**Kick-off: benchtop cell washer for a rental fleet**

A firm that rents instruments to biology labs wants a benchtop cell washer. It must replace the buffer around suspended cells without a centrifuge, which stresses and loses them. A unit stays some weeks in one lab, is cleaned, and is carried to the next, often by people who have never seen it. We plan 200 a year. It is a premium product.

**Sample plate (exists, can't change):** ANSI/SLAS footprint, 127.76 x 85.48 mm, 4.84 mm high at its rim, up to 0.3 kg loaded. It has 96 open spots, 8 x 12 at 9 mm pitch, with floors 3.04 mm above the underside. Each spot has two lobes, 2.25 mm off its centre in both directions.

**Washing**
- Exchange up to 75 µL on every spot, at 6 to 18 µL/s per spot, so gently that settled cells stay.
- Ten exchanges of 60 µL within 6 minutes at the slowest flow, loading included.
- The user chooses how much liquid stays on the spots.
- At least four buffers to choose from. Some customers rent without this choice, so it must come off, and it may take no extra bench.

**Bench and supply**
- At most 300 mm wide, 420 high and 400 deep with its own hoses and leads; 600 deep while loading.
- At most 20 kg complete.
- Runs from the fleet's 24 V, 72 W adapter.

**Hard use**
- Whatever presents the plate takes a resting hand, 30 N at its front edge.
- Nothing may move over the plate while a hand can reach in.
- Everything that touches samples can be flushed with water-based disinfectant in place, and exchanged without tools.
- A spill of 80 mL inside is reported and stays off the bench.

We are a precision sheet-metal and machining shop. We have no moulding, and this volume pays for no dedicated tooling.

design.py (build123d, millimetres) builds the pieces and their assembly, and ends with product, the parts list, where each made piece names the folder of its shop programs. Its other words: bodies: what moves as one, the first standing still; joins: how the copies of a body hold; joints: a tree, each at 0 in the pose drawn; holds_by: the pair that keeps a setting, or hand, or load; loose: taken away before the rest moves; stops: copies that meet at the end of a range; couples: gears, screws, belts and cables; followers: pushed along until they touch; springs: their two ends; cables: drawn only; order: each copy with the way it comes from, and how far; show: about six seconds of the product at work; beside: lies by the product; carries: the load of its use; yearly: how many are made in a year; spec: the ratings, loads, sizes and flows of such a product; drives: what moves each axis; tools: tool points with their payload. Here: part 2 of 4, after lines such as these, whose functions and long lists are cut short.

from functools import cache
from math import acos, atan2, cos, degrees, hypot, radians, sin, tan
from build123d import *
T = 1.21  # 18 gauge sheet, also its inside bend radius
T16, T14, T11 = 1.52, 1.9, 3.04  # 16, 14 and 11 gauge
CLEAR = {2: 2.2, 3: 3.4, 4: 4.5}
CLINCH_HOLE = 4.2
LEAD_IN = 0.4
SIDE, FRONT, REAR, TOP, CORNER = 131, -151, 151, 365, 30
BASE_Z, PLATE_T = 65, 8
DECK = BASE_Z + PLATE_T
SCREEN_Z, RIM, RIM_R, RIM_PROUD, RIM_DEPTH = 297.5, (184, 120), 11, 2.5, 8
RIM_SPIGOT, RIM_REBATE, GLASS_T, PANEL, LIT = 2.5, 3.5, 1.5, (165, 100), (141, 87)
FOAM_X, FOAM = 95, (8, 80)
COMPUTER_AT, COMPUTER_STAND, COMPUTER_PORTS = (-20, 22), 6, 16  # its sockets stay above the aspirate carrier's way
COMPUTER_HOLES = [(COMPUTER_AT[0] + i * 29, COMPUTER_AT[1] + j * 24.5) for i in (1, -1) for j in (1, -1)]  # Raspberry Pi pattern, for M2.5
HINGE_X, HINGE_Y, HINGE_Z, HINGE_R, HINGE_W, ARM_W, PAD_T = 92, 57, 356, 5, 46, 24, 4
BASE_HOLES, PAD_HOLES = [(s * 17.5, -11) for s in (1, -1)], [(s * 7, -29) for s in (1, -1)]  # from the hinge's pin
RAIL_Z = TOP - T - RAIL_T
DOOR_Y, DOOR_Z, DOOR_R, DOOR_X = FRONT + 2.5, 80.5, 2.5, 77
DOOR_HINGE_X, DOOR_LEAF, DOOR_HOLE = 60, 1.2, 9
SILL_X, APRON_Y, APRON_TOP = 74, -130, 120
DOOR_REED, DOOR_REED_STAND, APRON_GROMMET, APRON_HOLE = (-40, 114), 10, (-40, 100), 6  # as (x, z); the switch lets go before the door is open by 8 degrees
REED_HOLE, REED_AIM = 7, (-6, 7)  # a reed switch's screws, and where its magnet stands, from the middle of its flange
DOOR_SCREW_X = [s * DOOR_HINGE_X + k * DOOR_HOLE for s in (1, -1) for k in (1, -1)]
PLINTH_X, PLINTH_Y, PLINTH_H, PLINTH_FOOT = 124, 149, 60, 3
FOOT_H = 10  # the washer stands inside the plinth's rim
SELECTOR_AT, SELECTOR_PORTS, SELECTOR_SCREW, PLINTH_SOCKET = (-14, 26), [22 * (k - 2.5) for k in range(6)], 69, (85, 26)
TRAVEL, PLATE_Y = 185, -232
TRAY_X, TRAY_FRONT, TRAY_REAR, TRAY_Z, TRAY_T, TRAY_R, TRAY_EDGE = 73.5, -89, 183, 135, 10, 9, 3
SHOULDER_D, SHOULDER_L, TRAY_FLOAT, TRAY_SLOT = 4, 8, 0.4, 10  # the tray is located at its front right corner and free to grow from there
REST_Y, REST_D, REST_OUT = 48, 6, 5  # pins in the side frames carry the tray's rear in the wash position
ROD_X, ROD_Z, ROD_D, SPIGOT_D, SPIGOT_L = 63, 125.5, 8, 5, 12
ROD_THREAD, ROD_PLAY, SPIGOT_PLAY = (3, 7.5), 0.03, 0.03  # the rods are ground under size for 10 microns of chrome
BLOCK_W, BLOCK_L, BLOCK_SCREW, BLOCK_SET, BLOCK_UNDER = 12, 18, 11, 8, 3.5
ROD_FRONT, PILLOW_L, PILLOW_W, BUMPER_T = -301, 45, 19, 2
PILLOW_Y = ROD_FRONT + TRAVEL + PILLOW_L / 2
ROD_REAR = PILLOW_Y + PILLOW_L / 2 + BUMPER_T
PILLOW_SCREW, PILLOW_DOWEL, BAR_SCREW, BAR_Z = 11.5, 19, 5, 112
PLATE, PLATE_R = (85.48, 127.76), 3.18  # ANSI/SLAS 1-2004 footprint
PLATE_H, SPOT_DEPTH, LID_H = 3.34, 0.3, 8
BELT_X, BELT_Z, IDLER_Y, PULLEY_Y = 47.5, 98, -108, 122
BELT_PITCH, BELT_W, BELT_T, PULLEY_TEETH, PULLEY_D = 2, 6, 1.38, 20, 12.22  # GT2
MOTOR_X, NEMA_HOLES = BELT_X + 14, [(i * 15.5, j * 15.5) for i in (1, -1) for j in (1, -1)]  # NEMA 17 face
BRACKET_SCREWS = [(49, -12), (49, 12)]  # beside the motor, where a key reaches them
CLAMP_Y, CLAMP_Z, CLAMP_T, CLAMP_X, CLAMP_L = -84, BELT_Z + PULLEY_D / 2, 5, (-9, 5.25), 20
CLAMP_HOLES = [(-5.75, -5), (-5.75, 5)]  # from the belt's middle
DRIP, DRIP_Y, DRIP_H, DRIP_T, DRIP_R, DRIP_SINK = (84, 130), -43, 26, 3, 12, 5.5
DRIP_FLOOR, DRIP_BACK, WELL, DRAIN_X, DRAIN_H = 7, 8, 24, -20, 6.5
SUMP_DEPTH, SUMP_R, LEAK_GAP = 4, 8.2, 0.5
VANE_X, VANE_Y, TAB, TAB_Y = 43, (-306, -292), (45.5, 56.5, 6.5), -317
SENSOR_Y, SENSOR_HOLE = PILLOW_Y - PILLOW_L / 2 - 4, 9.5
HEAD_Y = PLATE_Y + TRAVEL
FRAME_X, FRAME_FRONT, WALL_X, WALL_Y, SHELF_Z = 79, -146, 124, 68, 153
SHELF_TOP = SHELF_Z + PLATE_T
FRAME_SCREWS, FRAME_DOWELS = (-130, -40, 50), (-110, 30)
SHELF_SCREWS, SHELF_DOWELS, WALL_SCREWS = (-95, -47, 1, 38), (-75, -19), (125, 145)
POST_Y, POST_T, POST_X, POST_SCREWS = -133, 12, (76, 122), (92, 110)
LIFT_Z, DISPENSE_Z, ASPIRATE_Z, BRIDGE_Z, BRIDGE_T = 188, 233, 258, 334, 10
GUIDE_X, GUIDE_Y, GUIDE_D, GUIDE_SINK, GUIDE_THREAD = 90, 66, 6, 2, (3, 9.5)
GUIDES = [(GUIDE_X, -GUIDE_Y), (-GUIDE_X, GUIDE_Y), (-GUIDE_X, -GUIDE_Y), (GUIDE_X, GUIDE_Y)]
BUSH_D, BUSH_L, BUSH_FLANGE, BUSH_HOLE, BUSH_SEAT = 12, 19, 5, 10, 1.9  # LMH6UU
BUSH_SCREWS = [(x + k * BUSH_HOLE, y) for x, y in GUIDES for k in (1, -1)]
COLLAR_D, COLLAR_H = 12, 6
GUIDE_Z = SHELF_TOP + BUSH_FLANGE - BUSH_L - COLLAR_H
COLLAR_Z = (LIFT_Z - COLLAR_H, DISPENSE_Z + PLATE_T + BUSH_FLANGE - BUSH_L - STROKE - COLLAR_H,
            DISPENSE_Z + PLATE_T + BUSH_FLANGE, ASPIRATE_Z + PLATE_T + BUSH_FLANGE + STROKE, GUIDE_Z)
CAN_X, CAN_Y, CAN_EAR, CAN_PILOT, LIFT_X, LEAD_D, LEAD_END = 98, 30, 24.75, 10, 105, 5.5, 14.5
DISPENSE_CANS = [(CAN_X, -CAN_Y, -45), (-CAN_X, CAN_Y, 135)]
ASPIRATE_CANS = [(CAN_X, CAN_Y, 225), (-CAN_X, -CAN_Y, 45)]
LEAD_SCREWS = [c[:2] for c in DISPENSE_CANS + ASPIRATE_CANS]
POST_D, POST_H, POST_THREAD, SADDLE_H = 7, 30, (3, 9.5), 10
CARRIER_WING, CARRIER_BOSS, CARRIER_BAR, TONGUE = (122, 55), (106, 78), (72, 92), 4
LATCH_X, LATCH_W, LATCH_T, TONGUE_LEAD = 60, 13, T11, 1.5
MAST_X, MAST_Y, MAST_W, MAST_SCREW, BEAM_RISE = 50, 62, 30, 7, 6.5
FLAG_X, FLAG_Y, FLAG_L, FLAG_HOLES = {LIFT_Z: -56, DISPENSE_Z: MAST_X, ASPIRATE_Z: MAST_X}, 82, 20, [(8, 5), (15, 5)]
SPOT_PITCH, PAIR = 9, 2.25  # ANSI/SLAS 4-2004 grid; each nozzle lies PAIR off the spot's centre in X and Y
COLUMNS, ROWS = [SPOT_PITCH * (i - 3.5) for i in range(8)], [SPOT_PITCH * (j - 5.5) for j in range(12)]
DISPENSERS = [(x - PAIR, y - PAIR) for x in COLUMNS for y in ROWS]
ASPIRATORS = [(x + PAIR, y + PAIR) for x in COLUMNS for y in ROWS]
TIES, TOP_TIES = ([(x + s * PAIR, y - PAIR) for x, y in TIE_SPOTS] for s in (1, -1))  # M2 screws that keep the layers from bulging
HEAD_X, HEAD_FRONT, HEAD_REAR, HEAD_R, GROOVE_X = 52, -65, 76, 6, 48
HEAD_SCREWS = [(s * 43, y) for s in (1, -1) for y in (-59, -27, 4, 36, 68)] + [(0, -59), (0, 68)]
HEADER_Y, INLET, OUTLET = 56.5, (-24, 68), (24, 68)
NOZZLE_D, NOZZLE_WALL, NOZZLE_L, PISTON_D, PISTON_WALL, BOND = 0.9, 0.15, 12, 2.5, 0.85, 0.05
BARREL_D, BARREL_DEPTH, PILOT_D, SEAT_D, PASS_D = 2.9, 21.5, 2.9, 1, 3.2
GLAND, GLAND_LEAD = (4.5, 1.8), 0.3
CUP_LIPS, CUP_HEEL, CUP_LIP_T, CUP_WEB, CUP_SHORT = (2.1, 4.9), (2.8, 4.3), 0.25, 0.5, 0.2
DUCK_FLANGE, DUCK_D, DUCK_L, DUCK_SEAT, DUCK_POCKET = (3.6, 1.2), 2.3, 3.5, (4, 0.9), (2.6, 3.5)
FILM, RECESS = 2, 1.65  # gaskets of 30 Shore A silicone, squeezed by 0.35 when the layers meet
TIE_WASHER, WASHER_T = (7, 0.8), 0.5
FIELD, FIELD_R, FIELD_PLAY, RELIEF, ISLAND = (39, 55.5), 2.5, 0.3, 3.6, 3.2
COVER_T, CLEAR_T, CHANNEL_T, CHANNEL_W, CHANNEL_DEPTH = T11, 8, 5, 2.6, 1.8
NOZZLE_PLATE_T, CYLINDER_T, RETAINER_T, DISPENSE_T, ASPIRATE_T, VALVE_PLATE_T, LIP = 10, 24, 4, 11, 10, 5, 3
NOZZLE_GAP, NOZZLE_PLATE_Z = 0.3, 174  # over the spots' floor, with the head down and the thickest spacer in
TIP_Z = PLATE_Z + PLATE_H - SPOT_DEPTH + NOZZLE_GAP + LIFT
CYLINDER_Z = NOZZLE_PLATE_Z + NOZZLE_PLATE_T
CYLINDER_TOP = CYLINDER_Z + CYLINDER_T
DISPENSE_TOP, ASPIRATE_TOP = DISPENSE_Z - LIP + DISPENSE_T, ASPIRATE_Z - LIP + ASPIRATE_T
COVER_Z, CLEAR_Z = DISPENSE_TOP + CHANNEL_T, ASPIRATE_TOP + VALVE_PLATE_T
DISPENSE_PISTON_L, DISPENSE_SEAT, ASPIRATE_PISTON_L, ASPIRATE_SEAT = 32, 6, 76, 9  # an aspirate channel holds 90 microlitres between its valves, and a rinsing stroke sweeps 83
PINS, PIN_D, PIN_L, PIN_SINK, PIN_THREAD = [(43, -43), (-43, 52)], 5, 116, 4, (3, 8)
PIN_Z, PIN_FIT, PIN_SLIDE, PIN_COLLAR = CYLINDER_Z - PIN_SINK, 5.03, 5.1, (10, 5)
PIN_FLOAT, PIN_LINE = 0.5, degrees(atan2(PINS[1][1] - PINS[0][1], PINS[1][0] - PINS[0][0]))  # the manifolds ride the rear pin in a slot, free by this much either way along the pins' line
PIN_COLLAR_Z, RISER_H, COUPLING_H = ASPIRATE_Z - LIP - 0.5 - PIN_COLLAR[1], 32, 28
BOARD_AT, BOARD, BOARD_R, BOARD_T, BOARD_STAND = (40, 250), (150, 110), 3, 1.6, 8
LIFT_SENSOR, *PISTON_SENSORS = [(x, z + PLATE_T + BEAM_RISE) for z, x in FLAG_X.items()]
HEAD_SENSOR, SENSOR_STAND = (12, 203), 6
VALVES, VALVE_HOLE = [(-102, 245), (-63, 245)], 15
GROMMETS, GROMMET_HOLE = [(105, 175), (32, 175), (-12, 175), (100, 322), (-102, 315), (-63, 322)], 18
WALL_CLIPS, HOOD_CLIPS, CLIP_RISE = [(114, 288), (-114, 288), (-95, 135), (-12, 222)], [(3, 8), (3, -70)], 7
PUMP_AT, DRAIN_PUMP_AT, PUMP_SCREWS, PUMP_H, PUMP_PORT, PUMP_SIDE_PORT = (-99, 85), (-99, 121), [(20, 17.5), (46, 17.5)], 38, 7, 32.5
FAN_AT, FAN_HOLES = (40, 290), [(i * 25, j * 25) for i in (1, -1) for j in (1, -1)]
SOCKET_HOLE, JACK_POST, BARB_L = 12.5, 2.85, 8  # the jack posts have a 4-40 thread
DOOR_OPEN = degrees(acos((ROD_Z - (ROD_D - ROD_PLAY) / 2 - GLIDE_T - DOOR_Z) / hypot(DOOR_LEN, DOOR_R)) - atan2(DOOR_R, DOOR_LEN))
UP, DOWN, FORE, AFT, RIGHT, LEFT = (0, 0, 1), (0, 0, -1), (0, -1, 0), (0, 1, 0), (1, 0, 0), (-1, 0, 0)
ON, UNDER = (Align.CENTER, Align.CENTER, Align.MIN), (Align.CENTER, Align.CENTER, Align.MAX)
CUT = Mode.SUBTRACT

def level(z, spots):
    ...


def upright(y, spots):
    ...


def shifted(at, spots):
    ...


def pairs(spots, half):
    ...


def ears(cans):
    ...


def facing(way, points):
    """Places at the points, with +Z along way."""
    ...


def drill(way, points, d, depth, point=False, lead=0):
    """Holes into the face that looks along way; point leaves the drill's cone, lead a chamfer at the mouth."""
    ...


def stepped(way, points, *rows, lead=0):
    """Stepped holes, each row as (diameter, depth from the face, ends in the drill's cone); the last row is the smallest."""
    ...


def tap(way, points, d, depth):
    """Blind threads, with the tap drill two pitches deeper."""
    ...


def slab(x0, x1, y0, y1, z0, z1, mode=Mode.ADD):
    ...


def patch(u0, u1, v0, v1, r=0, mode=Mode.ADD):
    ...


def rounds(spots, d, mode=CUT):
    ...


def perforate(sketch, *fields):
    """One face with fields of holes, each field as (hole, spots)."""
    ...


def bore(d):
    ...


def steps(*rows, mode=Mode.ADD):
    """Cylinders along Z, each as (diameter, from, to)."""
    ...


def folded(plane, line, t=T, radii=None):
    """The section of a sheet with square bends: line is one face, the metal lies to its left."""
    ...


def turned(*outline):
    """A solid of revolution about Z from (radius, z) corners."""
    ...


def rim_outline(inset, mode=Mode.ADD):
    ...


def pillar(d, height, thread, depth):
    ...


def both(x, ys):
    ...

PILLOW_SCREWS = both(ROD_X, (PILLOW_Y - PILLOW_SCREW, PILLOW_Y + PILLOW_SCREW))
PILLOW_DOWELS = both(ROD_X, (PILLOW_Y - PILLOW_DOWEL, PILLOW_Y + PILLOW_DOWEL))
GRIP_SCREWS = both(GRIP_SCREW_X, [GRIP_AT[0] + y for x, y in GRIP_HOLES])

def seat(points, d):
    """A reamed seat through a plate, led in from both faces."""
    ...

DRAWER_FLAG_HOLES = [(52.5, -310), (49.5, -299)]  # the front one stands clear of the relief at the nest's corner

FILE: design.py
@cache
def make_rod_block():
    """About the rod's shoulder. Its underside lies 0.5 above the rod's, so that the door's edge steps off the returning rod and meets no face."""
    with BuildPart() as p:
        slab(-BLOCK_W / 2, BLOCK_W / 2, -BLOCK_L, 0, -BLOCK_UNDER, TRAY_Z - ROD_Z)
        chamfer(p.edges().filter_by(Axis.X).group_by(Axis.Z)[0].sort_by(Axis.Y)[0], 0.5)  # pushes the door open
        drill(AFT, [(0, 0, 0)], SPIGOT_D, SPIGOT_L + 0.5, lead=LEAD_IN)
        drill(AFT, [(0, 0, 0)], SPIGOT_D - 0.2, SPIGOT_L + 1.5, point=True)
        drill(FORE, [(0, -BLOCK_L, 0)], CLEAR[3], BLOCK_L)
        drill(RIGHT, [(BLOCK_W / 2, -BLOCK_SET, 0)], 3, BLOCK_W / 2)
        tap(UP, [(0, -BLOCK_SCREW, TRAY_Z - ROD_Z)], 3, 4.8)
    return p.part


@cache
def make_tray_rod():
    length = ROD_REAR - ROD_FRONT
    with BuildPart() as p:
        steps((ROD_D - ROD_PLAY, 0, length), (SPIGOT_D - SPIGOT_PLAY, -SPIGOT_L, length + SPIGOT_L))
        chamfer(p.edges().filter_by(GeomType.CIRCLE).filter_by(lambda e: e.radius > 3 or not 0 <= round(e.center().Z) <= length), 0.3)
        tap(DOWN, [(0, 0, -SPIGOT_L)], *ROD_THREAD)
        tap(UP, [(0, 0, length + SPIGOT_L)], *ROD_THREAD)
    return p.part


@cache
def make_pillow_block():
    with BuildPart() as p:
        Box(PILLOW_W, PILLOW_L, TRAY_Z - 0.5 - DECK, align=ON)
        drill(FORE, [(0, -PILLOW_L / 2, ROD_Z - DECK)], 15.03, PILLOW_L, lead=LEAD_IN)  # LM8LUU, in retaining compound
        tap(FORE, upright(-PILLOW_L / 2, pairs([(0, BAR_Z - DECK)], BAR_SCREW)), 3, 9.5)
        tap(DOWN, [(0, s * PILLOW_SCREW, 0) for s in (1, -1)], 4, 10)
        stepped(DOWN, [(0, s * PILLOW_DOWEL, 0) for s in (1, -1)], (2.98, 6, False), (2.8, 7, True), lead=LEAD_IN)
        tap(LEFT, [(-PILLOW_W / 2, IDLER_Y - PILLOW_Y, BELT_Z - DECK)], 3, 10.5)
    return p.part


@cache
def make_sensor_bar():
    with BuildPart() as p:
        slab(-14, ROD_X + PILLOW_W / 2, -4, 4, -4, 4)
        drill(FORE, upright(-4, pairs([(ROD_X, 0)], BAR_SCREW)), CLEAR[3], 8)
        drill(UP, level(4, pairs([(0, 0), (VANE_X, 0)], SENSOR_HOLE)), 3, 8)
    return p.part


SLEEVE_D, SLEEVE_JOURNAL, SLEEVE_BORE = 8, 4.97, 3.2
SLEEVE_COLLAR, SLEEVE_L = ROD_X - PILLOW_W / 2 - BELT_X - 4.5, ROD_X - PILLOW_W / 2 - BELT_X + 4.5


@cache
def make_idler_sleeve():
    with BuildPart() as p:
        steps((SLEEVE_D, 0, SLEEVE_COLLAR), (SLEEVE_JOURNAL, 0, SLEEVE_L))
        chamfer(p.faces().sort_by(Axis.Z)[-1].edges(), 0.3)
        steps((SLEEVE_BORE, 0, SLEEVE_L), mode=CUT)
    return p.part


@cache
def make_motor_bracket():
    """Its slots set the belt's tension.."""
    with BuildPart() as p:
        extrude(folded(Plane.XZ, [(-T14, BELT_Z - DECK + 21), (-T14, 0), (BRACKET_SCREWS[0][0] + 7, 0)], T14), 21, both=True)
        with BuildSketch(Plane.YZ):
            rounds([(0, BELT_Z - DECK)], 22.3, Mode.ADD)
            rounds(shifted((0, BELT_Z - DECK), NEMA_HOLES), CLEAR[3], Mode.ADD)
        extrude(amount=-T14, mode=CUT)
        with BuildSketch():
            with Locations(*BRACKET_SCREWS):
                SlotOverall(8.5, CLEAR[4], rotation=90)
        extrude(amount=T14, mode=CUT)
    return p.part


@cache
def make_belt_clamp():
    with BuildPart() as p:
        slab(*CLAMP_X, -CLAMP_L / 2, CLAMP_L / 2, 0, TRAY_Z - CLAMP_Z)
        Box(BELT_W + 0.5, CLAMP_L, BELT_T, align=ON, mode=CUT)
        drill(DOWN, level(0, CLAMP_HOLES), 3.2, TRAY_Z - CLAMP_Z)
    return p.part


@cache
def make_clamp_plate():
    """Its ribs stand between the belt's teeth.."""
    with BuildPart() as p:
        slab(*CLAMP_X, -CLAMP_L / 2, CLAMP_L / 2, -CLAMP_T, 0)
        with GridLocations(0, BELT_PITCH, 1, 9):
            Box(BELT_W, 0.7, 0.5, align=ON)
        drill(UP, level(0, CLAMP_HOLES), 3, CLAMP_T)
    return p.part


@cache
def make_flag():
    """Breaks the beam of a home sensor."""
    with BuildPart() as p:
        extrude(folded(Plane.XZ, [(-T / 2, 10), (-T / 2, 0), (19, 0)]), 10, dir=AFT)
        slab(-T / 2, T / 2, 10, FLAG_L, 3.5, 10)
        drill(UP, level(T, FLAG_HOLES), CLEAR[3], T)
    return p.part


@cache
def make_drawer_flag():
    """Under the tray's front edge; the vane behind its lip breaks the beam of the drawer's home sensor."""
    left, right, lip = TAB
    with BuildPart() as p:
        extrude(folded(Plane.YZ.offset(left), [(VANE_Y[0] + 2, 0), (TAB_Y, 0), (TAB_Y, -lip)]), right - left, dir=RIGHT)
        extrude(folded(Plane.XZ.offset(-VANE_Y[0]), [(ROD_X - PILLOW_W / 2 - 0.7, 0), (VANE_X - T / 2, 0), (VANE_X - T / 2, -10)]), VANE_Y[1] - VANE_Y[0], dir=AFT)
        fillet(p.edges().filter_by(Axis.Y).filter_by(lambda e: abs(e.center().Z + lip) < 0.01), 2)
        drill(UP, level(0, DRAWER_FLAG_HOLES), CLEAR[3], T)
    return p.part


# ---------------------------------------------------------------- lift and piston carriers
LATCH_Y = HEAD_FRONT - LATCH_W / 2
MAST_SCREWS, MAST_NUTS = pairs([(MAST_X, FLAG_Y + FLAG_HOLES[0][1])], MAST_SCREW), pairs(PISTON_SENSORS, SENSOR_HOLE)
TONGUE_Y, TONGUE_BEVELS = -CARRIER_BOSS[1] - 1, (56, 60)  # the bevels' line, and how far to each side they reach, above and below


def carrier_plate(z, cut_back=False):
    """The fork that all three carriers share: the head slides onto its tongues from the front."""
    mouth = GROOVE_X + 0.1
    with BuildPart() as p:
        with BuildSketch() as s:
            Rectangle(2 * CARRIER_WING[0], 2 * CARRIER_WING[1])
            Rectangle(2 * CARRIER_BOSS[0], 2 * CARRIER_BOSS[1])
            patch(-CARRIER_BAR[0], CARRIER_BAR[0], 0, CARRIER_BAR[1])
            if cut_back:  # room for the dispense motors
                patch(72, 130, -CARRIER_WING[1], 2, mode=CUT)
                patch(-130, -72, -2, CARRIER_WING[1], mode=CUT)
            fillet(s.vertices(), 5)
            patch(-mouth, mouth, -100, HEAD_REAR, mode=CUT)
            rounds(pairs([(0, HEAD_REAR)], mouth - 4), 8)
            chamfer(s.vertices().group_by(Axis.Y)[0].filter_by(lambda v: abs(v.X) < HEAD_X), 1)
            rounds(pairs([(0, LATCH_Y)], LATCH_X) + shifted((FLAG_X[z], FLAG_Y), FLAG_HOLES), 3)
        extrude(amount=PLATE_T)
        with BuildSketch(Plane.XY.offset(TONGUE)):
            patch(-HEAD_X - 0.4, HEAD_X + 0.4, -100, HEAD_REAR + 5, 4)
            patch(-70, 70, -100, HEAD_FRONT + 2, 4)
        extrude(amount=PLATE_T, mode=CUT)
        for height, way, half in zip((TONGUE, 0), (DOWN, UP), TONGUE_BEVELS):  # the tongues' ends are bevelled above and below, to find the head's grooves
            with BuildSketch(Plane((0, TONGUE_Y, height), x_dir=RIGHT, z_dir=way)):
                SlotCenterToCenter(2 * half, 2 * (TONGUE_LEAD + 1))
            extrude(amount=TONGUE_LEAD + 0.2, taper=45, mode=CUT)
    return p.part


@cache
def make_lift_carrier():
    plate = carrier_plate(LIFT_Z)
    with BuildPart() as p:
        add(plate)
        seat(GUIDES, GUIDE_D + 0.02)
        drill(UP, level(PLATE_T, LEAD_SCREWS + both(LIFT_X, [0])), 4.2, PLATE_T)
        drill(UP, level(PLATE_T, MAST_SCREWS), 3, PLATE_T)
        drill(UP, level(PLATE_T, BUSH_SCREWS), 6.2, PLATE_T)  # a key reaches the shelves' bushings through these
        for way in (FORE, AFT):
            drill(way, [(s * GUIDE_X, way[1] * CARRIER_BOSS[1], PLATE_T / 2) for s in (1, -1)], 4, CARRIER_BOSS[1] - GUIDE_Y)
    return p.part


@cache
def make_sensor_mast():
    """Stands on the lift carrier with both pistons' home sensors, so that these see the same zero with the head up or down."""
    foot = LIFT_Z + PLATE_T
    with BuildPart() as p:
        line = [(HEAD_Y + FLAG_Y, foot), (MAST_Y + T16, foot), (MAST_Y + T16, PISTON_SENSORS[-1][1] + 7)]
        extrude(folded(Plane.YZ.offset(MAST_X), line, T16), MAST_W / 2, both=True)
        drill(UP, level(foot + T16, shifted((0, HEAD_Y), MAST_SCREWS)), CLEAR[3], T16)
        drill(FORE, upright(MAST_Y, MAST_NUTS), CLINCH_HOLE, T16)
    return p.part


@cache
def make_dispense_carrier():
    plate = carrier_plate(DISPENSE_Z)
    with BuildPart() as p:
        add(plate)
        seat(GUIDES, BUSH_D + 0.02)
        drill(UP, level(PLATE_T, BUSH_SCREWS), 3, PLATE_T)
        drill(UP, level(PLATE_T, LEAD_SCREWS), 8, PLATE_T)
        drill(UP, level(PLATE_T, ears(DISPENSE_CANS)), CLEAR[3], PLATE_T)
    return p.part


@cache
def make_aspirate_carrier():
    plate = carrier_plate(ASPIRATE_Z, cut_back=True)
    with BuildPart() as p:
        add(plate)
        seat(GUIDES, BUSH_D + 0.02)
        seat([c[:2] for c in ASPIRATE_CANS], CAN_PILOT + 0.1)
        drill(UP, level(PLATE_T, BUSH_SCREWS + ears(ASPIRATE_CANS)), 3, PLATE_T)
    return p.part


@cache
def make_bridge():
    with BuildPart() as p:
        with BuildSketch() as s:
            with Locations(*both(94, [0])):
                Rectangle(24, 150)
            patch(-94, 94, -45, -21)
            fillet(s.vertices(), 5)
            rounds(GUIDES, CLEAR[3])
        extrude(amount=BRIDGE_T)
        drill(DOWN, level(0, GUIDES), GUIDE_D + 0.1, GUIDE_SINK, lead=LEAD_IN)
        drill(DOWN, level(0, LEAD_SCREWS), LEAD_D + 0.3, BRIDGE_T, lead=LEAD_IN)
    return p.part


@cache
def make_guide_rod():
    length = BRIDGE_Z + GUIDE_SINK - GUIDE_Z
    with BuildPart() as p:
        steps((GUIDE_D - ROD_PLAY, 0, length))
        chamfer(p.edges().filter_by(GeomType.CIRCLE), LEAD_IN)
        tap(UP, [(0, 0, length)], *GUIDE_THREAD)
    return p.part


@cache
def make_stop_collar():
    with BuildPart() as p:
        steps((COLLAR_D, 0, COLLAR_H))
        chamfer(p.edges().filter_by(GeomType.CIRCLE), 0.3)
        drill(UP, [(0, 0, COLLAR_H)], GUIDE_D + 0.02, COLLAR_H, lead=0.3)
        drill(FORE, [(0, -COLLAR_D / 2, COLLAR_H / 2)], 3, COLLAR_D / 2)
    return p.part


@cache
def make_motor_post():
    return pillar(POST_D, POST_H, *POST_THREAD)


def can_flange(disc, ear):
    with BuildSketch() as s:
        Circle(disc / 2)
        rounds(pairs([(0, 0)], CAN_EAR), ear, Mode.ADD)
        a = acos((disc - ear) / 2 / CAN_EAR)  # where the common tangents touch
        quarter = [(disc / 2 * cos(a), disc / 2 * sin(a)), (CAN_EAR + ear / 2 * cos(a), ear / 2 * sin(a))]
        half = quarter + [(x, -y) for x, y in quarter[::-1]]
        Polygon(*(half + [(-x, -y) for x, y in half])[::-1], align=None)
        rounds(pairs([(0, 0)], CAN_EAR), CLEAR[3])
    return s.sketch


@cache
def make_motor_saddle():
    """Finned underneath, to cool the motor."""
    outline = can_flange(45, 11)
    with BuildPart() as p:
        extrude(outline, SADDLE_H, dir=UP)
        with Locations(*both(9.5, [0]), *both(16, [0])):
            Box(4, 50, SADDLE_H - 3, align=ON, mode=CUT)
        drill(UP, [(0, 0, SADDLE_H)], CAN_PILOT + 0.1, SADDLE_H, lead=LEAD_IN)
    return p.part


@cache
def make_latch_bar():
    """Slides out forward once its thumb screws are slackened; they stay in the carrier."""
    with BuildPart() as p:
        with BuildSketch():
            RectangleRounded(2 * LATCH_X + LATCH_W, LATCH_W, 2)
            with Locations(*pairs([(0, LATCH_W / 2)], LATCH_X)):
                SlotCenterToCenter(LATCH_W, CLEAR[3], rotation=90, mode=CUT)
        extrude(amount=LATCH_T)
    return p.part


# ---------------------------------------------------------------- fluidic head
def head_outline(screws, pins, notch=False, slides=True):
    """One layer of the head; those that slide have a slot for the rear pin. The notch lets the inlet's riser past the top manifold."""
    with BuildSketch() as s:
        patch(-HEAD_X, HEAD_X, HEAD_FRONT, HEAD_REAR, HEAD_R)
        if screws:
            rounds(HEAD_SCREWS, screws)
        rounds(PINS[:1] if slides else PINS, pins)
        if slides:
            with Locations(PINS[1]):
                SlotCenterToCenter(2 * PIN_FLOAT, pins, rotation=PIN_LINE, mode=CUT)
        if notch:
            with Locations((INLET[0], INLET[1] + 10)):
                SlotCenterToCenter(20, 12, rotation=90, mode=CUT)
    return s.sketch


def field(inset, port):
    """Where a gasket lies; it takes in the header and the port."""
    x, y = FIELD
    with BuildSketch() as s:
        patch(inset - x, x - inset, inset - y, HEADER_Y + 4 - inset, FIELD_R - inset)
        with Locations((port[0], (HEADER_Y + port[1]) / 2)):
            SlotCenterToCenter(port[1] - HEADER_Y, 10 - 2 * inset, rotation=90)
    return s.sketch


def recess(z, ties, port):
    """Leaves a rim, and an island at each tie screw, for the next layer to seat on."""
    with BuildSketch() as island:
        RectangleRounded(ISLAND, ISLAND, 1.4)
    extrude(Pos(0, 0, z) * perforate(field(0, port), (island.wire(), ties)), RECESS, dir=DOWN, mode=CUT)


def gasket(port, *fields):
    """At its free thickness; the squeezed rubber spreads into its reliefs."""
    with BuildPart() as p:
        extrude(perforate(field(FIELD_PLAY, port), *fields), FILM, dir=UP, clean=False)
    return p.part


def grooves(z):
    """For the carrier's tongues."""
    with Locations(*level(z - 0.1, both(GROOVE_X + 5, [0]))):
        Box(10, 200, TONGUE + 0.1, align=ON, mode=CUT)


def comb(columns, port):
    """A channel along each column, a header across their ends and a spur to the port."""
    first = ROWS[0] + (columns[0] - COLUMNS[0])
    with Locations(*((x, (first + HEADER_Y) / 2) for x in columns)):
        SlotCenterToCenter(HEADER_Y - first, CHANNEL_W, rotation=90)
    with Locations(((columns[0] + columns[-1]) / 2, HEADER_Y)):
        SlotCenterToCenter(columns[-1] - columns[0], CHANNEL_W)
    with Locations((port[0], (HEADER_Y + port[1]) / 2)):
        SlotCenterToCenter(port[1] - HEADER_Y, CHANNEL_W, rotation=90)


GASKET_SLOTS, GASKET_SLOT_L, GASKET_HOLE = [(x + PAIR, PAIR) for x in COLUMNS], ROWS[-1] - ROWS[0], 3
HEAD_SINK, TIE_SINK, COVER_SINK = (6.5, 2), (4.2, 2.2), (7.5, 2)


@cache
def make_dispense_gasket():
    """The aspirate pistons pass through its slots."""
    with BuildSketch() as slot:
        SlotCenterToCenter(GASKET_SLOT_L, RELIEF, rotation=90)
    return gasket(INLET, (slot.wire(), GASKET_SLOTS), (bore(GASKET_HOLE), [INLET]))


@cache
def make_aspirate_gasket():
    return gasket(OUTLET, (bore(GASKET_HOLE), ASPIRATORS), (bore(RELIEF), DISPENSERS))


@cache
def make_seal_retainer():
    """Closes the glands. Its countersunk holes lead each piston into its seal."""
    with BuildPart() as p:
        extrude(perforate(head_outline(CLEAR[3], PIN_FIT, slides=False), (bore(CLEAR[2]), TIES)), RETAINER_T, dir=UP)
        drill(UP, level(RETAINER_T, HEAD_SCREWS), *HEAD_SINK)
        drill(UP, level(RETAINER_T, TIES), *TIE_SINK)
        drill(UP, level(RETAINER_T, DISPENSERS + ASPIRATORS), PILOT_D, RETAINER_T, lead=LEAD_IN)
    return p.part


@cache
def make_dispense_cover():
    with BuildPart() as p:
        extrude(perforate(head_outline(CLEAR[3], PIN_D + 0.5), (bore(PASS_D), ASPIRATORS), (bore(CLEAR[2]), TIES), (bore(5), [INLET])), COVER_T, dir=UP)
    return p.part


@cache
def make_nozzle_plate():
    """A valve lies over each nozzle: the dispensers' point down into their pockets, the aspirators' up into the barrels."""
    through = (NOZZLE_D - 2 * NOZZLE_WALL, NOZZLE_PLATE_T, False)
    with BuildPart() as p:
        extrude(perforate(head_outline(CLEAR[3], CLEAR[3], slides=False), (bore(CLEAR[2]), TIES)), NOZZLE_PLATE_T, dir=UP)
        drill(UP, level(NOZZLE_PLATE_T, PINS), PIN_SLIDE, PIN_SINK)
        stepped(UP, level(NOZZLE_PLATE_T, DISPENSERS), (*DUCK_SEAT, False), (*DUCK_POCKET, True), through)
        stepped(UP, level(NOZZLE_PLATE_T, ASPIRATORS), (*DUCK_SEAT, False), through)
        drill(DOWN, level(0, DISPENSERS + ASPIRATORS), NOZZLE_D + BOND, TIP_Z + NOZZLE_L - NOZZLE_PLATE_Z, point=True, lead=0.3)  # each nozzle stops on this cone
    return p.part


@cache
def make_cylinder_block():
    with BuildPart() as p:
        extrude(head_outline(0, PIN_FIT, slides=False), CYLINDER_T, dir=UP)
        grooves(LIFT_Z - CYLINDER_Z)
        tap(UP, level(CYLINDER_T, HEAD_SCREWS), 3, 7.5)
        tap(UP, level(CYLINDER_T, TIES), 2, 7.5)
        tap(DOWN, level(0, HEAD_SCREWS), 3, 11)
        tap(DOWN, level(0, TIES), 2, 7)
        for spots, foot in ((ASPIRATORS, DUCK_POCKET[0]), (DISPENSERS, SEAT_D)):
            stepped(UP, level(CYLINDER_T, spots), (*GLAND, False), (BARREL_D, BARREL_DEPTH, True), (foot, CYLINDER_T, False), lead=GLAND_LEAD)
    return p.part


@cache
def make_dispense_plate():
    """A valve points down over each piston."""
    with BuildPart() as p:
        extrude(perforate(head_outline(3, PIN_SLIDE), (bore(PASS_D), ASPIRATORS)), DISPENSE_T, dir=UP)
        grooves(LIP)
        tap(UP, level(DISPENSE_T, TIES), 2, 8.7)
        stepped(UP, level(DISPENSE_T, DISPENSERS), (*DUCK_SEAT, False), (*DUCK_POCKET, True), (SEAT_D, DISPENSE_T, False))
        drill(DOWN, level(0, DISPENSERS), PISTON_D + BOND, DISPENSE_SEAT, lead=0.3)
    return p.part

@cache
def make_channel_plate():
    with BuildPart() as p:
        extrude(perforate(head_outline(CLEAR[3], PIN_SLIDE), (bore(SEAT_D), DISPENSERS), (bore(PASS_D), ASPIRATORS), (bore(CLEAR[2]), TIES)), CHANNEL_T, dir=UP)
        recess(CHANNEL_T, TIES, INLET)
        with BuildSketch(Plane.XY.offset(CHANNEL_T - RECESS)):
            comb([x - PAIR for x in COLUMNS], INLET)
        extrude(amount=-CHANNEL_DEPTH, mode=CUT)
    return p.part


@cache
def make_aspirate_plate():
    with BuildPart() as p:
        extrude(head_outline(3, PIN_SLIDE, notch=True), ASPIRATE_T, dir=UP)
        grooves(LIP)
        tap(UP, level(ASPIRATE_T, TOP_TIES), 2, 7.7)
        stepped(DOWN, level(0, ASPIRATORS), (PISTON_D + BOND, ASPIRATE_SEAT, False), (SEAT_D, ASPIRATE_T, False), lead=0.3)
    return p.part


@cache
def make_valve_plate():
    """A valve points up over each aspirate piston."""
    with BuildPart() as p:
        extrude(perforate(head_outline(CLEAR[3], PIN_SLIDE, notch=True), (bore(DUCK_POCKET[0]), ASPIRATORS), (bore(CLEAR[2]), TOP_TIES)), VALVE_PLATE_T, dir=UP)
        recess(VALVE_PLATE_T, TOP_TIES, OUTLET)
        drill(DOWN, level(0, ASPIRATORS), *DUCK_SEAT)
    return p.part


@cache
def make_clear_cover():
    """Collects the waste; its ears are the grips for pulling the head out."""
    outline = head_outline(CLEAR[3], PIN_SLIDE, notch=True)
    with BuildPart() as p:
        with BuildSketch() as s:
            add(outline)
            patch(-62, 62, HEAD_FRONT, HEAD_FRONT + 10, 3)
            fillet(s.vertices().filter_by(lambda v: abs(abs(v.X) - HEAD_X) + abs(v.Y - HEAD_FRONT - 10) < 0.01), 4)
            rounds(HEAD_SCREWS, CLEAR[3])
            rounds(TOP_TIES, CLEAR[2])
            rounds([OUTLET], 5)
        extrude(amount=CLEAR_T)
        with BuildSketch():
            comb([x + PAIR for x in COLUMNS], OUTLET)
        extrude(amount=CHANNEL_DEPTH, mode=CUT)
        drill(UP, level(CLEAR_T, HEAD_SCREWS), *COVER_SINK)
    return p.part


@cache
def make_head_pin():
    return pillar(PIN_D, PIN_L, *PIN_THREAD)


def tube(d, wall, length, lead=0):
    with BuildPart() as p:
        with BuildSketch():
            Circle(d / 2)
            Circle(d / 2 - wall, mode=CUT)
        extrude(amount=length)
        if lead:
            chamfer(p.edges().filter_by(GeomType.CIRCLE).group_by(SortBy.RADIUS)[-1], lead)
    return p.part


@cache
def make_nozzle():
    return tube(NOZZLE_D, NOZZLE_WALL, NOZZLE_L)


@cache
def make_dispense_piston():
    return tube(PISTON_D, PISTON_WALL, DISPENSE_PISTON_L, LEAD_IN)


@cache
def make_aspirate_piston():
    return tube(PISTON_D, PISTON_WALL, ASPIRATE_PISTON_L, LEAD_IN)


# ---------------------------------------------------------------- bought parts
@cache
def standard(name):
    """Screws, nuts and the like, to their standards' sizes."""
    kind, size = name.split()
    d, length = ([float(v) for v in size.lstrip("M").split("x")] + [0])[:2]
    with BuildPart() as p:
        if kind in ("ISO4762", "ISO7380", "DIN653"):
            key, high = {"ISO4762": ({2: 1.5, 2.5: 2}.get(d, d / 2 + 1), d), "ISO7380": (d / 2 + 0.5, 0.55 * d), "DIN653": (0, 2.5)}[kind]
            steps((d, -length, 0), ({"ISO4762": {2: 3.8, 2.5: 4.5, 3: 5.5, 4: 7}[d], "ISO7380": 1.9 * d, "DIN653": 12}[kind], 0, high))
            fillet(p.edges().group_by(Axis.Z)[-1], 0.45 * d if kind == "ISO7380" else 0.3)
        elif kind == "ISO4026":
            key, high = d / 2, 0
            steps((d, -length, 0))
            chamfer(p.edges().group_by(Axis.Z)[0], 0.12 * d)
        elif kind in ("ISO4032", "ISO4035", "ISO10511", "DIN1587"):
            key, (flats, high) = 0, {3: (5.5, 2.4), 4: (7, 3.2), 8: (13, 4), 16: (24, 8)}[d]
            with BuildSketch():
                RegularPolygon(flats / 2, 6, major_radius=False)
                Circle(d / 2, mode=CUT)
            extrude(amount=high)
            if kind == "ISO10511":  # the collar with its nylon ring
                add(turned((d / 2, high), (3.3, high), (2.8, 5), (d / 2, 5)))
            if kind == "DIN1587":
                steps((5.2, high, 2 * d))
                fillet(p.edges().group_by(Axis.Z)[-1], 2.5)
                steps((d, 0, 1.2 * d), mode=CUT)
        else:
            key = 0
            solid, bore = {"ISO7089": ([(7, 0, WASHER_T)], 3.2), "WASHER": ([(TIE_WASHER[0], 0, TIE_WASHER[1])], CLEAR[2]),
                           "CLINCH": ([(CLINCH_HOLE, -0.9, 0), (6.3, 0, 1.5)], d), "STANDOFF": ([(CLINCH_HOLE, 0, length)], d),
                           "ISO2338": ([(d, 0, length)], 0), "MAGNET": ([(d, 0, length)], 0), "FOOT": ([(d, -length, 0)], 0)}[kind]
            steps(*solid)
            if bore:
                steps((bore, -1, 20), mode=CUT)
        if key:
            with BuildSketch(Plane.XY.offset(high)):
                RegularPolygon(key / 2, 6, major_radius=False)
            extrude(amount=-0.35 * d, mode=CUT)
    return p.part


@cache
def make_check_valve():
    """Duckbill, about the back of its flange and at its free size; it passes toward +Z."""
    flange, neck = DUCK_FLANGE[1], 1.8
    with BuildPart() as p:
        steps((DUCK_FLANGE[0], 0, flange), (DUCK_D, flange, DUCK_L))
        with BuildSketch(Plane.XZ):
            for s in (1, -1):
                Polygon(*[(s * 1.2, neck), (s * 1.2, DUCK_L), (s * 0.25, DUCK_L)][::s], align=None)
        extrude(amount=DUCK_D, both=True, mode=CUT)
        drill(DOWN, [(0, 0, 0)], 1.3, neck + 0.2, point=True)
    return p.part


@cache
def make_piston_seal():
    """U-cup at its free size. Its outer lip stands on the gland's floor and its heel under the retainer, so that it doesn't move with the piston."""
    (inner, outer), (bore_, back), high = (d / 2 for d in CUP_LIPS), (d / 2 for d in CUP_HEEL), GLAND[1]
    root = high - CUP_WEB
    return turned((inner, CUP_SHORT), (inner + CUP_LIP_T, CUP_SHORT), (bore_ + CUP_LIP_T, root), (back - CUP_LIP_T, root), (outer - CUP_LIP_T, 0), (outer, 0),
                  (back, root), (back, high), (bore_, high), (bore_, root))


@cache
def make_pin_collar():
    d, high = PIN_COLLAR
    with BuildPart() as p:
        steps((d, 0, high))
        steps((PIN_D + 0.02, 0, high), mode=CUT)
        drill(RIGHT, [(d / 2, 0, high / 2)], 3, d / 2)
    return p.part


@cache
def make_shoulder_screw():
    """About its shoulder."""
    with BuildPart() as p:
        steps((3, -4, 0), (SHOULDER_D - 0.03, 0, SHOULDER_L), (6, SHOULDER_L, TRAY_T))
        fillet(p.edges().group_by(Axis.Z)[-1], 1)
        with BuildSketch(Plane.XY.offset(TRAY_T)):
            RegularPolygon(1, 6, major_radius=False)
        extrude(amount=-1.5, mode=CUT)
    return p.part


@cache
def make_touch_glass():
    with BuildPart() as p:
        with BuildSketch(Plane.XY.offset(RIM_PROUD)):
            rim_outline(RIM_REBATE + 0.1)
            Rectangle(*LIT, mode=CUT)
        extrude(amount=-GLASS_T)
    return p.part


@cache
def make_lcd():
    with BuildPart() as p:
        with BuildSketch(Plane.XY.offset(RIM_PROUD - GLASS_T)):
            RectangleRounded(*PANEL, 3)
        extrude(amount=-5.5)
        with Locations((0, 0, RIM_PROUD)):
            Box(*LIT, GLASS_T, align=UNDER)
    return p.part


@cache
def make_computer():
    with BuildPart() as p:
        with BuildSketch():
            patch(-33, 52, -28, 28, 3)
            rounds(shifted((-COMPUTER_AT[0], -COMPUTER_AT[1]), COMPUTER_HOLES), 2.75)
        extrude(amount=-BOARD_T)
        slab(-10, 8, -9, 9, -4.5, -BOARD_T)  # processor
        slab(33, 52, -26, 26, -BOARD_T - COMPUTER_PORTS, -BOARD_T)  # sockets for power, serial line and network
        slab(-32, -27, -12, 12, -4.5, -BOARD_T)  # display socket
    return p.part


def hinge_leaf(r, leaf, length, half, knuckles, holes, pin):
    """A leaf toward +Y under its knuckles; pin > 0 carries the pin, pin < 0 is bored for it."""
    with BuildPart() as p:
        slab(-half, half, r + 0.2, length, -r, leaf - r)
        for x0, x1 in knuckles:
            slab(x0, x1, 0, r + 1, -r, leaf - r)
            with Locations(((x0 + x1) / 2, 0, 0)):
                Cylinder(r, x1 - x0, rotation=(0, 90, 0))
        Cylinder(abs(pin) / 2, 2 * half, rotation=(0, 90, 0), mode=Mode.ADD if pin > 0 else CUT)
        drill(UP, level(leaf - r, pairs([(0, holes[1])], holes[0])), CLEAR[3], leaf)
    return p.part


HINGE_BACK, PAD_Z = WALL_Y - T11 - HINGE_Y, RAIL_Z - HINGE_Z


@cache
def make_hood_hinge_base():
    """About the pin; its roof stops the arm at 90 degrees."""
    with BuildPart() as p:
        slab(-HINGE_W / 2, HINGE_W / 2, -HINGE_R, HINGE_BACK, -16, HINGE_R)
        slab(-ARM_W / 2 - 0.1, ARM_W / 2 + 0.1, -HINGE_R, HINGE_BACK, -16, HINGE_R, CUT)
        slab(-HINGE_W / 2, HINGE_W / 2, -8.5, HINGE_BACK, HINGE_R, HINGE_R + 2.5)
        Cylinder(2.5, HINGE_W, rotation=(0, 90, 0))
        drill(AFT, upright(HINGE_BACK, BASE_HOLES), 4, 8)
    return p.part


@cache
def make_hood_hinge_leaf():
    """Its gooseneck passes round the top cover's edge."""
    with BuildPart() as p:
        with BuildSketch(Plane.YZ) as s:
            Polygon((0, 0), (-HINGE_R, 0), (-HINGE_R, -10), (-16, -10), (-16, PAD_Z), (-37, PAD_Z), (-37, PAD_Z - PAD_T), (-21, PAD_Z - PAD_T), (-21, -15), (0, -15), align=None)
            fillet(s.vertices().group_by(Axis.Y)[0], 5)
            Circle(HINGE_R - 0.1)
            Circle(2.5, mode=CUT)
        extrude(amount=ARM_W / 2, both=True)
        drill(UP, level(PAD_Z, PAD_HOLES), CLEAR[3], PAD_T)
    return p.part


SPRING_WIRE, SPRING_R, SPRING_HALF, SPRING_LEG = 0.7, 2.1, 4.2, 11
DOOR_BOSSES = pairs([(0, DOOR_HOLE)], DOOR_HOLE)


def door_leaf(knuckles, pin):
    leaf = hinge_leaf(DOOR_R, DOOR_LEAF, 13.5, 14, knuckles, (DOOR_HOLE, DOOR_HOLE), pin)
    with BuildPart() as p:
        add(leaf)
        with Locations((SPRING_HALF - SPRING_WIRE / 2, 0, -DOOR_R)):  # groove for the spring's leg
            Box(1, 2 * SPRING_LEG + 1, DOOR_R - SPRING_R + SPRING_WIRE / 2, align=ON, mode=CUT)
    return p.part


@cache
def make_door_hinge_base():
    leaf = door_leaf(((-14, -9.6), (9.6, 14)), 2.5)
    with BuildPart() as p:
        add(leaf)
        with Locations(*DOOR_BOSSES):
            steps((6, -DOOR_R, 1))
        drill(UP, level(1, DOOR_BOSSES), 3, DOOR_R + 1)
    return p.part


@cache
def make_door_hinge_leaf():
    return door_leaf(((-9.5, -4.5), (4.5, 9.5)), -2.55)


@cache
def make_door_spring():
    """Wound up by 70 degrees with the door shut, for 0.04 N m, and further as it opens."""
    with BuildPart() as p:
        Cylinder(SPRING_R + SPRING_WIRE / 2 + 0.02, 2 * SPRING_HALF, rotation=(0, 90, 0))
        Cylinder(SPRING_R - SPRING_WIRE / 2 - 0.02, 2 * SPRING_HALF, rotation=(0, 90, 0), mode=CUT)
        for turn in (Rot(0, 0, 0), DOOR_TURN):
            with Locations(turn * Location((SPRING_HALF - SPRING_WIRE / 2 - 0.05, 0, -SPRING_R), (-90, 0, 0))):
                Cylinder(SPRING_WIRE / 2, SPRING_LEG, align=ON)
    return p.part


@cache
def make_can_motor():
    """42 mm can-stack linear stepper, about its flange; the nut turns inside."""
    flange = can_flange(42.4, 8)
    with BuildPart() as p:
        extrude(flange, 1, dir=UP)
        steps((CAN_PILOT, -1.5, 0), (42, 1, 23))
        fillet(p.edges().group_by(Axis.Z)[-1], 1.5)
        steps((26, 23, 25), (20, 25, 30), (9, 30, 46))
        slab(-5, 5, 19, 24, 8, 16)  # socket
        steps((LEAD_D + 0.05, -2, 46), mode=CUT)
    return p.part


def lead_screw(length):
    """About the shoulder of its M4 end."""
    with BuildPart() as p:
        steps((LEAD_D, 0, length), (4, -LEAD_END, 0))
        chamfer(p.edges().group_by(Axis.Z)[-1], LEAD_IN)
    return p.part


@cache
def make_piston_screw():
    return lead_screw(BRIDGE_Z + 6 - LIFT_Z - PLATE_T)


@cache
def make_lift_screw():
    return lead_screw(88)


@cache
def make_guide_bushing():
    with BuildPart() as p:
        with BuildSketch():
            Circle(14)
            Rectangle(28, 18, mode=Mode.INTERSECT)
        extrude(amount=BUSH_FLANGE)
        steps((BUSH_D, BUSH_FLANGE - BUSH_L, 0))
        steps((GUIDE_D + 0.02, -BUSH_L, BUSH_FLANGE), mode=CUT)
        drill(UP, level(BUSH_FLANGE, pairs([(0, 0)], BUSH_HOLE)), 3.5, BUSH_FLANGE)
        drill(UP, level(BUSH_FLANGE, pairs([(0, 0)], BUSH_HOLE)), 6, BUSH_FLANGE - BUSH_SEAT)
    return p.part


@cache
def make_tray_bushing():
    return tube(15, (15 - ROD_D - 0.02) / 2, PILLOW_L)


@cache
def make_bumper():
    return tube(12, (12 - ROD_D + 0.2) / 2, BUMPER_T)


@cache
def make_drawer_motor():
    with BuildPart() as p:
        Box(42, 42, 40, align=UNDER)
        chamfer(p.edges().filter_by(Axis.Z), 4)
        steps((22, 0, 2))
        slab(-8, 8, -26, -21, -39, -30)  # socket
        steps((5.03, -36, 2), mode=CUT)
        drill(UP, level(0, NEMA_HOLES), 3, 5.5)
    return p.part


@cache
def make_drawer_rotor():
    with BuildPart() as p:
        steps((5, -36, 20))
        slab(-3, 3, -3, -2, 3, 20, CUT)
    return p.part


def pulley_teeth():
    with PolarLocations(PULLEY_D / 2 - 0.15, PULLEY_TEETH):
        Cylinder(0.6, 7, mode=CUT)


@cache
def make_pulley():
    """About the belt's middle."""
    with BuildPart() as p:
        steps((16, -11, -3.5), (PULLEY_D, -3.5, 3.5), (16, 3.5, 4.5))
        pulley_teeth()
        steps((5.02, -11, 4.5), mode=CUT)
        drill(FORE, [(0, -8, -7.5)], 3, 8)
    return p.part


@cache
def make_idler():
    with BuildPart() as p:
        steps((18, -4.4, -3.5), (PULLEY_D, -3.5, 3.5), (18, 3.5, 4.4))
        pulley_teeth()
        steps((5, -5, 5), mode=CUT)
    return p.part


@cache
def make_belt():
    with BuildPart() as p:
        with BuildSketch(Plane.YZ):
            SlotCenterToCenter(PULLEY_Y - IDLER_Y, PULLEY_D + 2 * BELT_T)
            SlotCenterToCenter(PULLEY_Y - IDLER_Y, PULLEY_D, mode=CUT)
        extrude(amount=BELT_W / 2, both=True)
    return p.part


def sensor(height, slot):
    with BuildPart() as p:
        Box(25, 7, 3, align=ON)
        Box(12.5, 7, height, align=ON)
        if slot:
            slab(-slot / 2, slot / 2, -4, 4, 5, height, CUT)
        drill(UP, level(3, pairs([(0, 0)], SENSOR_HOLE)), 3.2, 3)
    return p.part


@cache
def make_home_sensor():
    return sensor(14, 5)


@cache
def make_presence_sensor():
    return sensor(10, 0)


@cache
def make_leak_sensor():
    """Its tip hangs just over the sump's floor, and is wetted by the first 17 mL there; a second one watches the plinth's floor."""
    with BuildPart() as p:
        slab(-8, 8, -24, 4, 0, 4)
        slab(-8, 8, DECK - SUMP_DEPTH + LEAK_GAP - BELT_Z, -6, 2.5, 8)
        drill(UP, [(0, 0, 4)], 3.2, 4)
    return p.part


@cache
def make_reed_switch():
    with BuildPart() as p:
        slab(-11.5, 11.5, -3.5, 3.5, 0, 3)
        slab(-11.5, 11.5, 3.5, 10.5, 0, 6)
        drill(UP, level(3, pairs([(0, 0)], REED_HOLE)), 3.2, 3)
    return p.part


def barb(z):
    """For tube 3 x 5, with the union nut that clamps it."""
    add(turned((0, z), (3.5, z), (3.5, z + 6.5), (2.5, z + 6.5), (2.5, z + 1.5), (1.5, z + 1.5), (1.5, z + 4), (2, z + 4), (1.4, z + BARB_L), (0, z + BARB_L)))


def nipple(height):
    """A hexagon on an M5 thread, which an O-ring in its face seals."""
    with BuildSketch() as s:
        RegularPolygon(4, 6, major_radius=False)
    extrude(s.sketch, height, dir=UP)
    steps((5, -3, 0))


@cache
def make_drain_fitting():
    with BuildPart() as p:
        nipple(4)
        barb(4)
        steps((2, -3, 4 + BARB_L), mode=CUT)
    return p.part


@cache
def make_inlet_riser():
    """Brings the inlet up through the top manifold, to where a hand reaches it."""
    with BuildPart() as p:
        nipple(RISER_H)
        steps((2, -3, RISER_H), (5, RISER_H - 4, RISER_H), mode=CUT)
    return p.part


@cache
def make_head_coupling():
    """Pulling its sleeve frees the hose's half, which shuts. The head's half stays open, so that no stroke can pump against it."""
    with BuildPart() as p:
        nipple(4)
        steps((8, 4, 7), (11, 7, 16), (9, 16, COUPLING_H - BARB_L))
        barb(COUPLING_H - BARB_L)
        steps((2, -3, COUPLING_H), mode=CUT)
    return p.part


def bulkhead(thread, length, head):
    with BuildPart() as p:
        steps((head, 0, 4), (thread, -length, 0))
        barb(4)
        with Locations(Rot(180, 0, 0)):
            barb(length)
        steps((2, -length - 8, 12), mode=CUT)
    return p.part


@cache
def make_inlet_filter():
    return bulkhead(16, 24, 22)


@cache
def make_waste_union():
    return bulkhead(8, 12, 13)


def pump(ports):
    with BuildPart() as p:
        slab(-14, 56, -13, 22, 0, 2)
        slab(-14, 14, -13, 13, 2, PUMP_H)
        with Locations(Location((14, 0, 15), (0, 90, 0))):
            Cylinder(12.5, 42, align=ON)
        with Locations(*ports):
            barb(0)
            steps((2, -5, BARB_L), mode=CUT)
        drill(UP, level(2, PUMP_SCREWS), CLEAR[3], 2)
    return p.part


@cache
def make_priming_pump():
    return pump(facing(UP, level(PUMP_H, pairs([(0, 0)], PUMP_PORT))))


@cache
def make_drain_pump():
    return pump(facing(UP, [(PUMP_PORT, 0, PUMP_H)]) + facing(RIGHT, [(14, 0, PUMP_SIDE_PORT)]))


@cache
def make_solenoid_valve():
    with BuildPart() as p:
        Box(2 * VALVE_HOLE + 8, 14, 2, align=ON)
        Box(20, 22, 20, align=ON)
        steps((19, 20, 44))
        with Locations(*facing(AFT, [(0, 0, 11)]), *facing(FORE, [(0, 0, 11)])):
            barb(11)
            steps((2, 2, 19), mode=CUT)
        drill(UP, level(2, pairs([(0, 0)], VALVE_HOLE)), CLEAR[3], 2)
    return p.part


@cache
def make_selector():
    """Five solenoid valves on one manifold; the last port is the common outlet."""
    with BuildPart() as p:
        Box(150, 22, 22, align=UNDER)
        with Locations(*((u, 0) for u in SELECTOR_PORTS)):
            steps((7, 0, 3))
            barb(3)
            steps((2, -10, 11), mode=CUT)
        with Locations(*((u, 0) for u in SELECTOR_PORTS[:5])):
            steps((19, -52, -22))
        drill(UP, level(0, pairs([(0, 0)], SELECTOR_SCREW)), 4, 10)
    return p.part


@cache
def make_fan():
    with BuildPart() as p:
        with BuildSketch():
            RectangleRounded(60, 60, 4)
            Circle(28.5, mode=CUT)
            rounds(FAN_HOLES, CLEAR[3])
        extrude(amount=-15)
        steps((25, -14, 0))
        with PolarLocations(0, 2, 0, 180):
            Box(58, 3, 2, align=UNDER)
        with Locations((0, 0, -8.5)), PolarLocations(19, 7):
            Box(17, 12, 1, rotation=(35, 0, 0))
    return p.part


def socket(high, deep, thread):
    """Panel socket behind a flange with two threads."""
    with BuildPart() as p:
        Box(31, high + 3, 3, align=UNDER)
        Box(18, high + 1, deep, align=UNDER)
        with BuildSketch():
            RectangleRounded(17, high, 2)
        extrude(amount=5)
        with Locations((0, 0, 5)):
            Box(13, high - 3, 4, align=UNDER, mode=CUT)
        drill(UP, level(0, pairs([(0, 0)], SOCKET_HOLE)), thread, 3)
    return p.part


@cache
def make_d_socket():
    return socket(8.4, 10, JACK_POST)


@cache
def make_jack_post():
    """Holds the DE-9 socket and takes the plug's locking screw."""
    with BuildPart() as p:
        with BuildSketch():
            RegularPolygon(4.75 / 2, 6, major_radius=False, rotation=30)
            Circle(JACK_POST / 2, mode=CUT)
        extrude(amount=4.75)
        steps((JACK_POST, -5, 0), (4, 0, 1))
    return p.part


@cache
def make_round_socket():
    """IEC 61076-2-101 M12 connector, A-coded, in a panel hole of 16."""
    with BuildPart() as p:
        steps((12, -16, 13), (16, -10, 0), (19, 0, 3))
        steps((8.2, 7, 13), mode=CUT)
    return p.part


@cache
def make_ethernet_socket():
    return socket(15, 24, 3)


@cache
def make_power_jack():
    with BuildPart() as p:
        steps((10, 0, 2), (8, -8, 0), (6.5, -13, -8))
        steps((5.6, -7, 2), mode=CUT)
        steps((2, -7, 1))
    return p.part


@cache
def make_power_switch():
    with BuildPart() as p:
        Box(21, 15, 2, align=ON)
        Box(16.6, 10, 4, align=ON)
        Box(19, 12.7, 11, align=UNDER)
        Box(7.8, 4.8, 17, align=UNDER)
        with BuildSketch(Plane.XZ):  # snap barbs
            Polygon((-10.1, -T), (-9.5, -7), (9.5, -7), (10.1, -T), align=None)
        extrude(amount=3, both=True)
    return p.part


def ring_grommet(hole, wall):
    r = hole / 2
    return turned((r - wall, -2), (r + 0.6, -2), (r + 0.6, 0), (r, 0), (r, T), (r + 2, T), (r + 2, T + 2), (r - wall, T + 2))


@cache
def make_grommet():
    return ring_grommet(GROMMET_HOLE, 2)


@cache
def make_apron_grommet():
    return ring_grommet(APRON_HOLE, 1.5)


@cache
def make_cable_clip():
    with BuildPart() as p:
        Box(16, 14, 2, align=ON)
        Box(16, 4, CLIP_RISE + 3.5, align=ON)
        slab(-6, 6, -2, 2, CLIP_RISE - 2.5, CLIP_RISE + 2.3, CUT)
    return p.part


@cache
def make_foam_strip():
    with BuildPart() as p:  # drawn as it sits, squeezed by a third from 10
        Box(*FOAM, RIM_DEPTH - T + 0.3, align=ON)
    return p.part


@cache
def make_foot():
    """Its hole sits over a screw head of the plinth."""
    return turned((4, 0), (9, 0), (10, FOOT_H), (4, FOOT_H))


@cache
def make_sample_plate():
    """96 wettable spots, each with a lobe for either nozzle."""
    with BuildSketch() as spot:
        Circle(2.6)
        SlotCenterToCenter(2 * hypot(PAIR, PAIR), 2.2, rotation=45)
    with BuildPart() as p:
        with BuildSketch() as s:
            RectangleRounded(*PLATE, PLATE_R)
        extrude(amount=PLATE_H - SPOT_DEPTH)
        with BuildSketch():
            RectangleRounded(PLATE[0] - 4.4, PLATE[1] - 4.4, 2)
            RectangleRounded(PLATE[0] - 6.4, PLATE[1] - 6.4, 1, mode=CUT)
        extrude(amount=PLATE_H + 1.5)
        film = perforate(s.sketch, (spot.wire(), [(x, y) for x in COLUMNS for y in ROWS]))
        extrude(Pos(0, 0, PLATE_H - SPOT_DEPTH) * film, SPOT_DEPTH, dir=UP)
    return p.part


@cache
def make_plate_lid():
    with BuildPart() as p:
        with BuildSketch():
            RectangleRounded(PLATE[0] - 2, PLATE[1] - 2, 3.2)
        extrude(amount=LID_H)
        with BuildSketch():
            RectangleRounded(PLATE[0] - 4, PLATE[1] - 4, 2.2)
        extrude(amount=LID_H - 1, mode=CUT)
    return p.part


# ---------------------------------------------------------------- places
def head(z, spots=((0, 0),)):
    """Points about the middle of the head."""
    return [(x, HEAD_Y + y, z) for x, y in spots]


def tray(z, spots):
    return [(x, PLATE_Y + y, z) for x, y in spots]


def screen(z, spots):
    return [(x, FRONT - z, SCREEN_Z + y) for x, y in spots]


def cans(z, rows):
    return [Location((x, HEAD_Y + y, z), (0, 0, a)) for x, y, a in rows]


def on_door(way, offset):
    return [DOOR * p for p in facing(way, [(x, offset, DOOR_HOLE) for x in DOOR_SCREW_X])]


SCREEN = Plane((0, FRONT, SCREEN_Z), x_dir=RIGHT, z_dir=FORE).location
DOOR = Location((0, DOOR_Y, DOOR_Z), (DOOR_OPEN, 0, 0))
DOOR_TURN = Rot(DOOR_OPEN + 90, 0, 0) * Rot(0, 180, 0)
DOOR_HINGES = [Pos(s * DOOR_HINGE_X, DOOR_Y, DOOR_Z) for s in (1, -1)]
HOOD_HINGES = [Pos(s * HINGE_X, HINGE_Y, HINGE_Z) for s in (1, -1)]
BLOCKS = [Location((s * ROD_X, y, ROD_Z), (0, 0, a)) for y, a in ((ROD_FRONT, 0), (ROD_REAR, 180)) for s in (1, -1)]
LIFT_CANS = [Location((s * LIFT_X, HEAD_Y, SHELF_Z), (180, 0, -90 * s)) for s in (1, -1)]
DRIVE = Plane((MOTOR_X, PULLEY_Y, BELT_Z), x_dir=FORE, z_dir=LEFT).location * Rot(0, 0, 180)
PULLEY = DRIVE * Pos(0, 0, MOTOR_X - BELT_X)
PILLOW_FACE, POST_FACE, CARRIERS = ROD_X - PILLOW_W / 2, POST_Y - POST_T / 2, (LIFT_Z, DISPENSE_Z, ASPIRATE_Z)
LEAK_AT = (-PILLOW_FACE, 2 * PILLOW_Y - IDLER_Y, BELT_Z)
LEAK_H = BELT_Z - DECK + SUMP_DEPTH  # a leak sensor's screw, over the floor that it watches
PAN_LEAK_AT = (0, 4, PLINTH_FOOT + T + LEAK_H)
BOARD_Y, GUIDE_R = WALL_Y + BOARD_STAND, (GUIDE_D - ROD_PLAY) / 2
# Two rods carry a collar at each level; the head comes down on a collar of all four, and these bear directly on the lift carrier
COLLARS = [Location((x, HEAD_Y + y, z), (0, 0, 180 * (y > 0))) for levels, rods in ((COLLAR_Z, GUIDES[:2]), (COLLAR_Z[:1], GUIDES[2:])) for z in levels for x, y in rods]
PIN_COLLARS = [Location((x, HEAD_Y + y, PIN_COLLAR_Z), (0, 0, 180 * (x < 0))) for x, y in PINS]
DUCK_OUT = DUCK_FLANGE[1] - DUCK_SEAT[1]
CHECK_VALVES = (facing(DOWN, head(CYLINDER_Z + DUCK_OUT, DISPENSERS)) + facing(UP, head(CYLINDER_Z - DUCK_SEAT[1], ASPIRATORS))
                + facing(DOWN, head(DISPENSE_TOP + DUCK_OUT, DISPENSERS)) + facing(UP, head(ASPIRATE_TOP - DUCK_OUT, ASPIRATORS)))
DRAIN_PORT = (DRAIN_X, DRIP_Y + DRIP[1] / 2, DECK - DRIP_SINK + DRAIN_H)
DOOR_REED_Y, LIFT_SENSOR_Y = APRON_Y - DOOR_REED_STAND, WALL_Y + T - SENSOR_STAND
RISER_TOP, CLEAR_TOP, RETAINER_TOP = COVER_Z + COVER_T + RISER_H, CLEAR_Z + CLEAR_T, CYLINDER_TOP + RETAINER_T

# name: (standard, places); a screw's +Z is the way it comes from. Screws in metal and plain nuts on what moves get medium threadlocker.
HARDWARE = {
    "Pillow screw": ("ISO4762 M4x16", facing(DOWN, level(BASE_Z, PILLOW_SCREWS))),
    "Pillow dowel": ("ISO2338 3x10", facing(DOWN, level(DECK + 5, PILLOW_DOWELS))),
    "Grip screw": ("ISO4762 M4x16", facing(DOWN, level(BASE_Z, GRIP_SCREWS))),
    "Tray rest": (f"ISO2338 {REST_D}x12", [facing(way, [(way[0] * (PLATE_T / 2 + REST_OUT - 12 - FRAME_X), REST_Y, TRAY_Z - REST_D / 2)])[0] for way in (LEFT, RIGHT)]),
    "Frame screw": ("ISO4762 M4x16", facing(DOWN, level(BASE_Z, both(FRAME_X, FRAME_SCREWS)))),
    "Frame dowel": ("ISO2338 4x12", facing(DOWN, level(DECK + 6, both(FRAME_X, FRAME_DOWELS)))),
    "Shelf dowel": ("ISO2338 4x12", facing(UP, level(SHELF_Z - 6, both(FRAME_X, SHELF_DOWELS)))),
    "Shelf screw": ("ISO4762 M4x16", facing(UP, level(SHELF_TOP, both(FRAME_X, SHELF_SCREWS)))),
    "Post screw": ("ISO4762 M4x16", facing(DOWN, [(s * x, POST_Y, SHELF_Z) for s in (1, -1) for x in POST_SCREWS])),
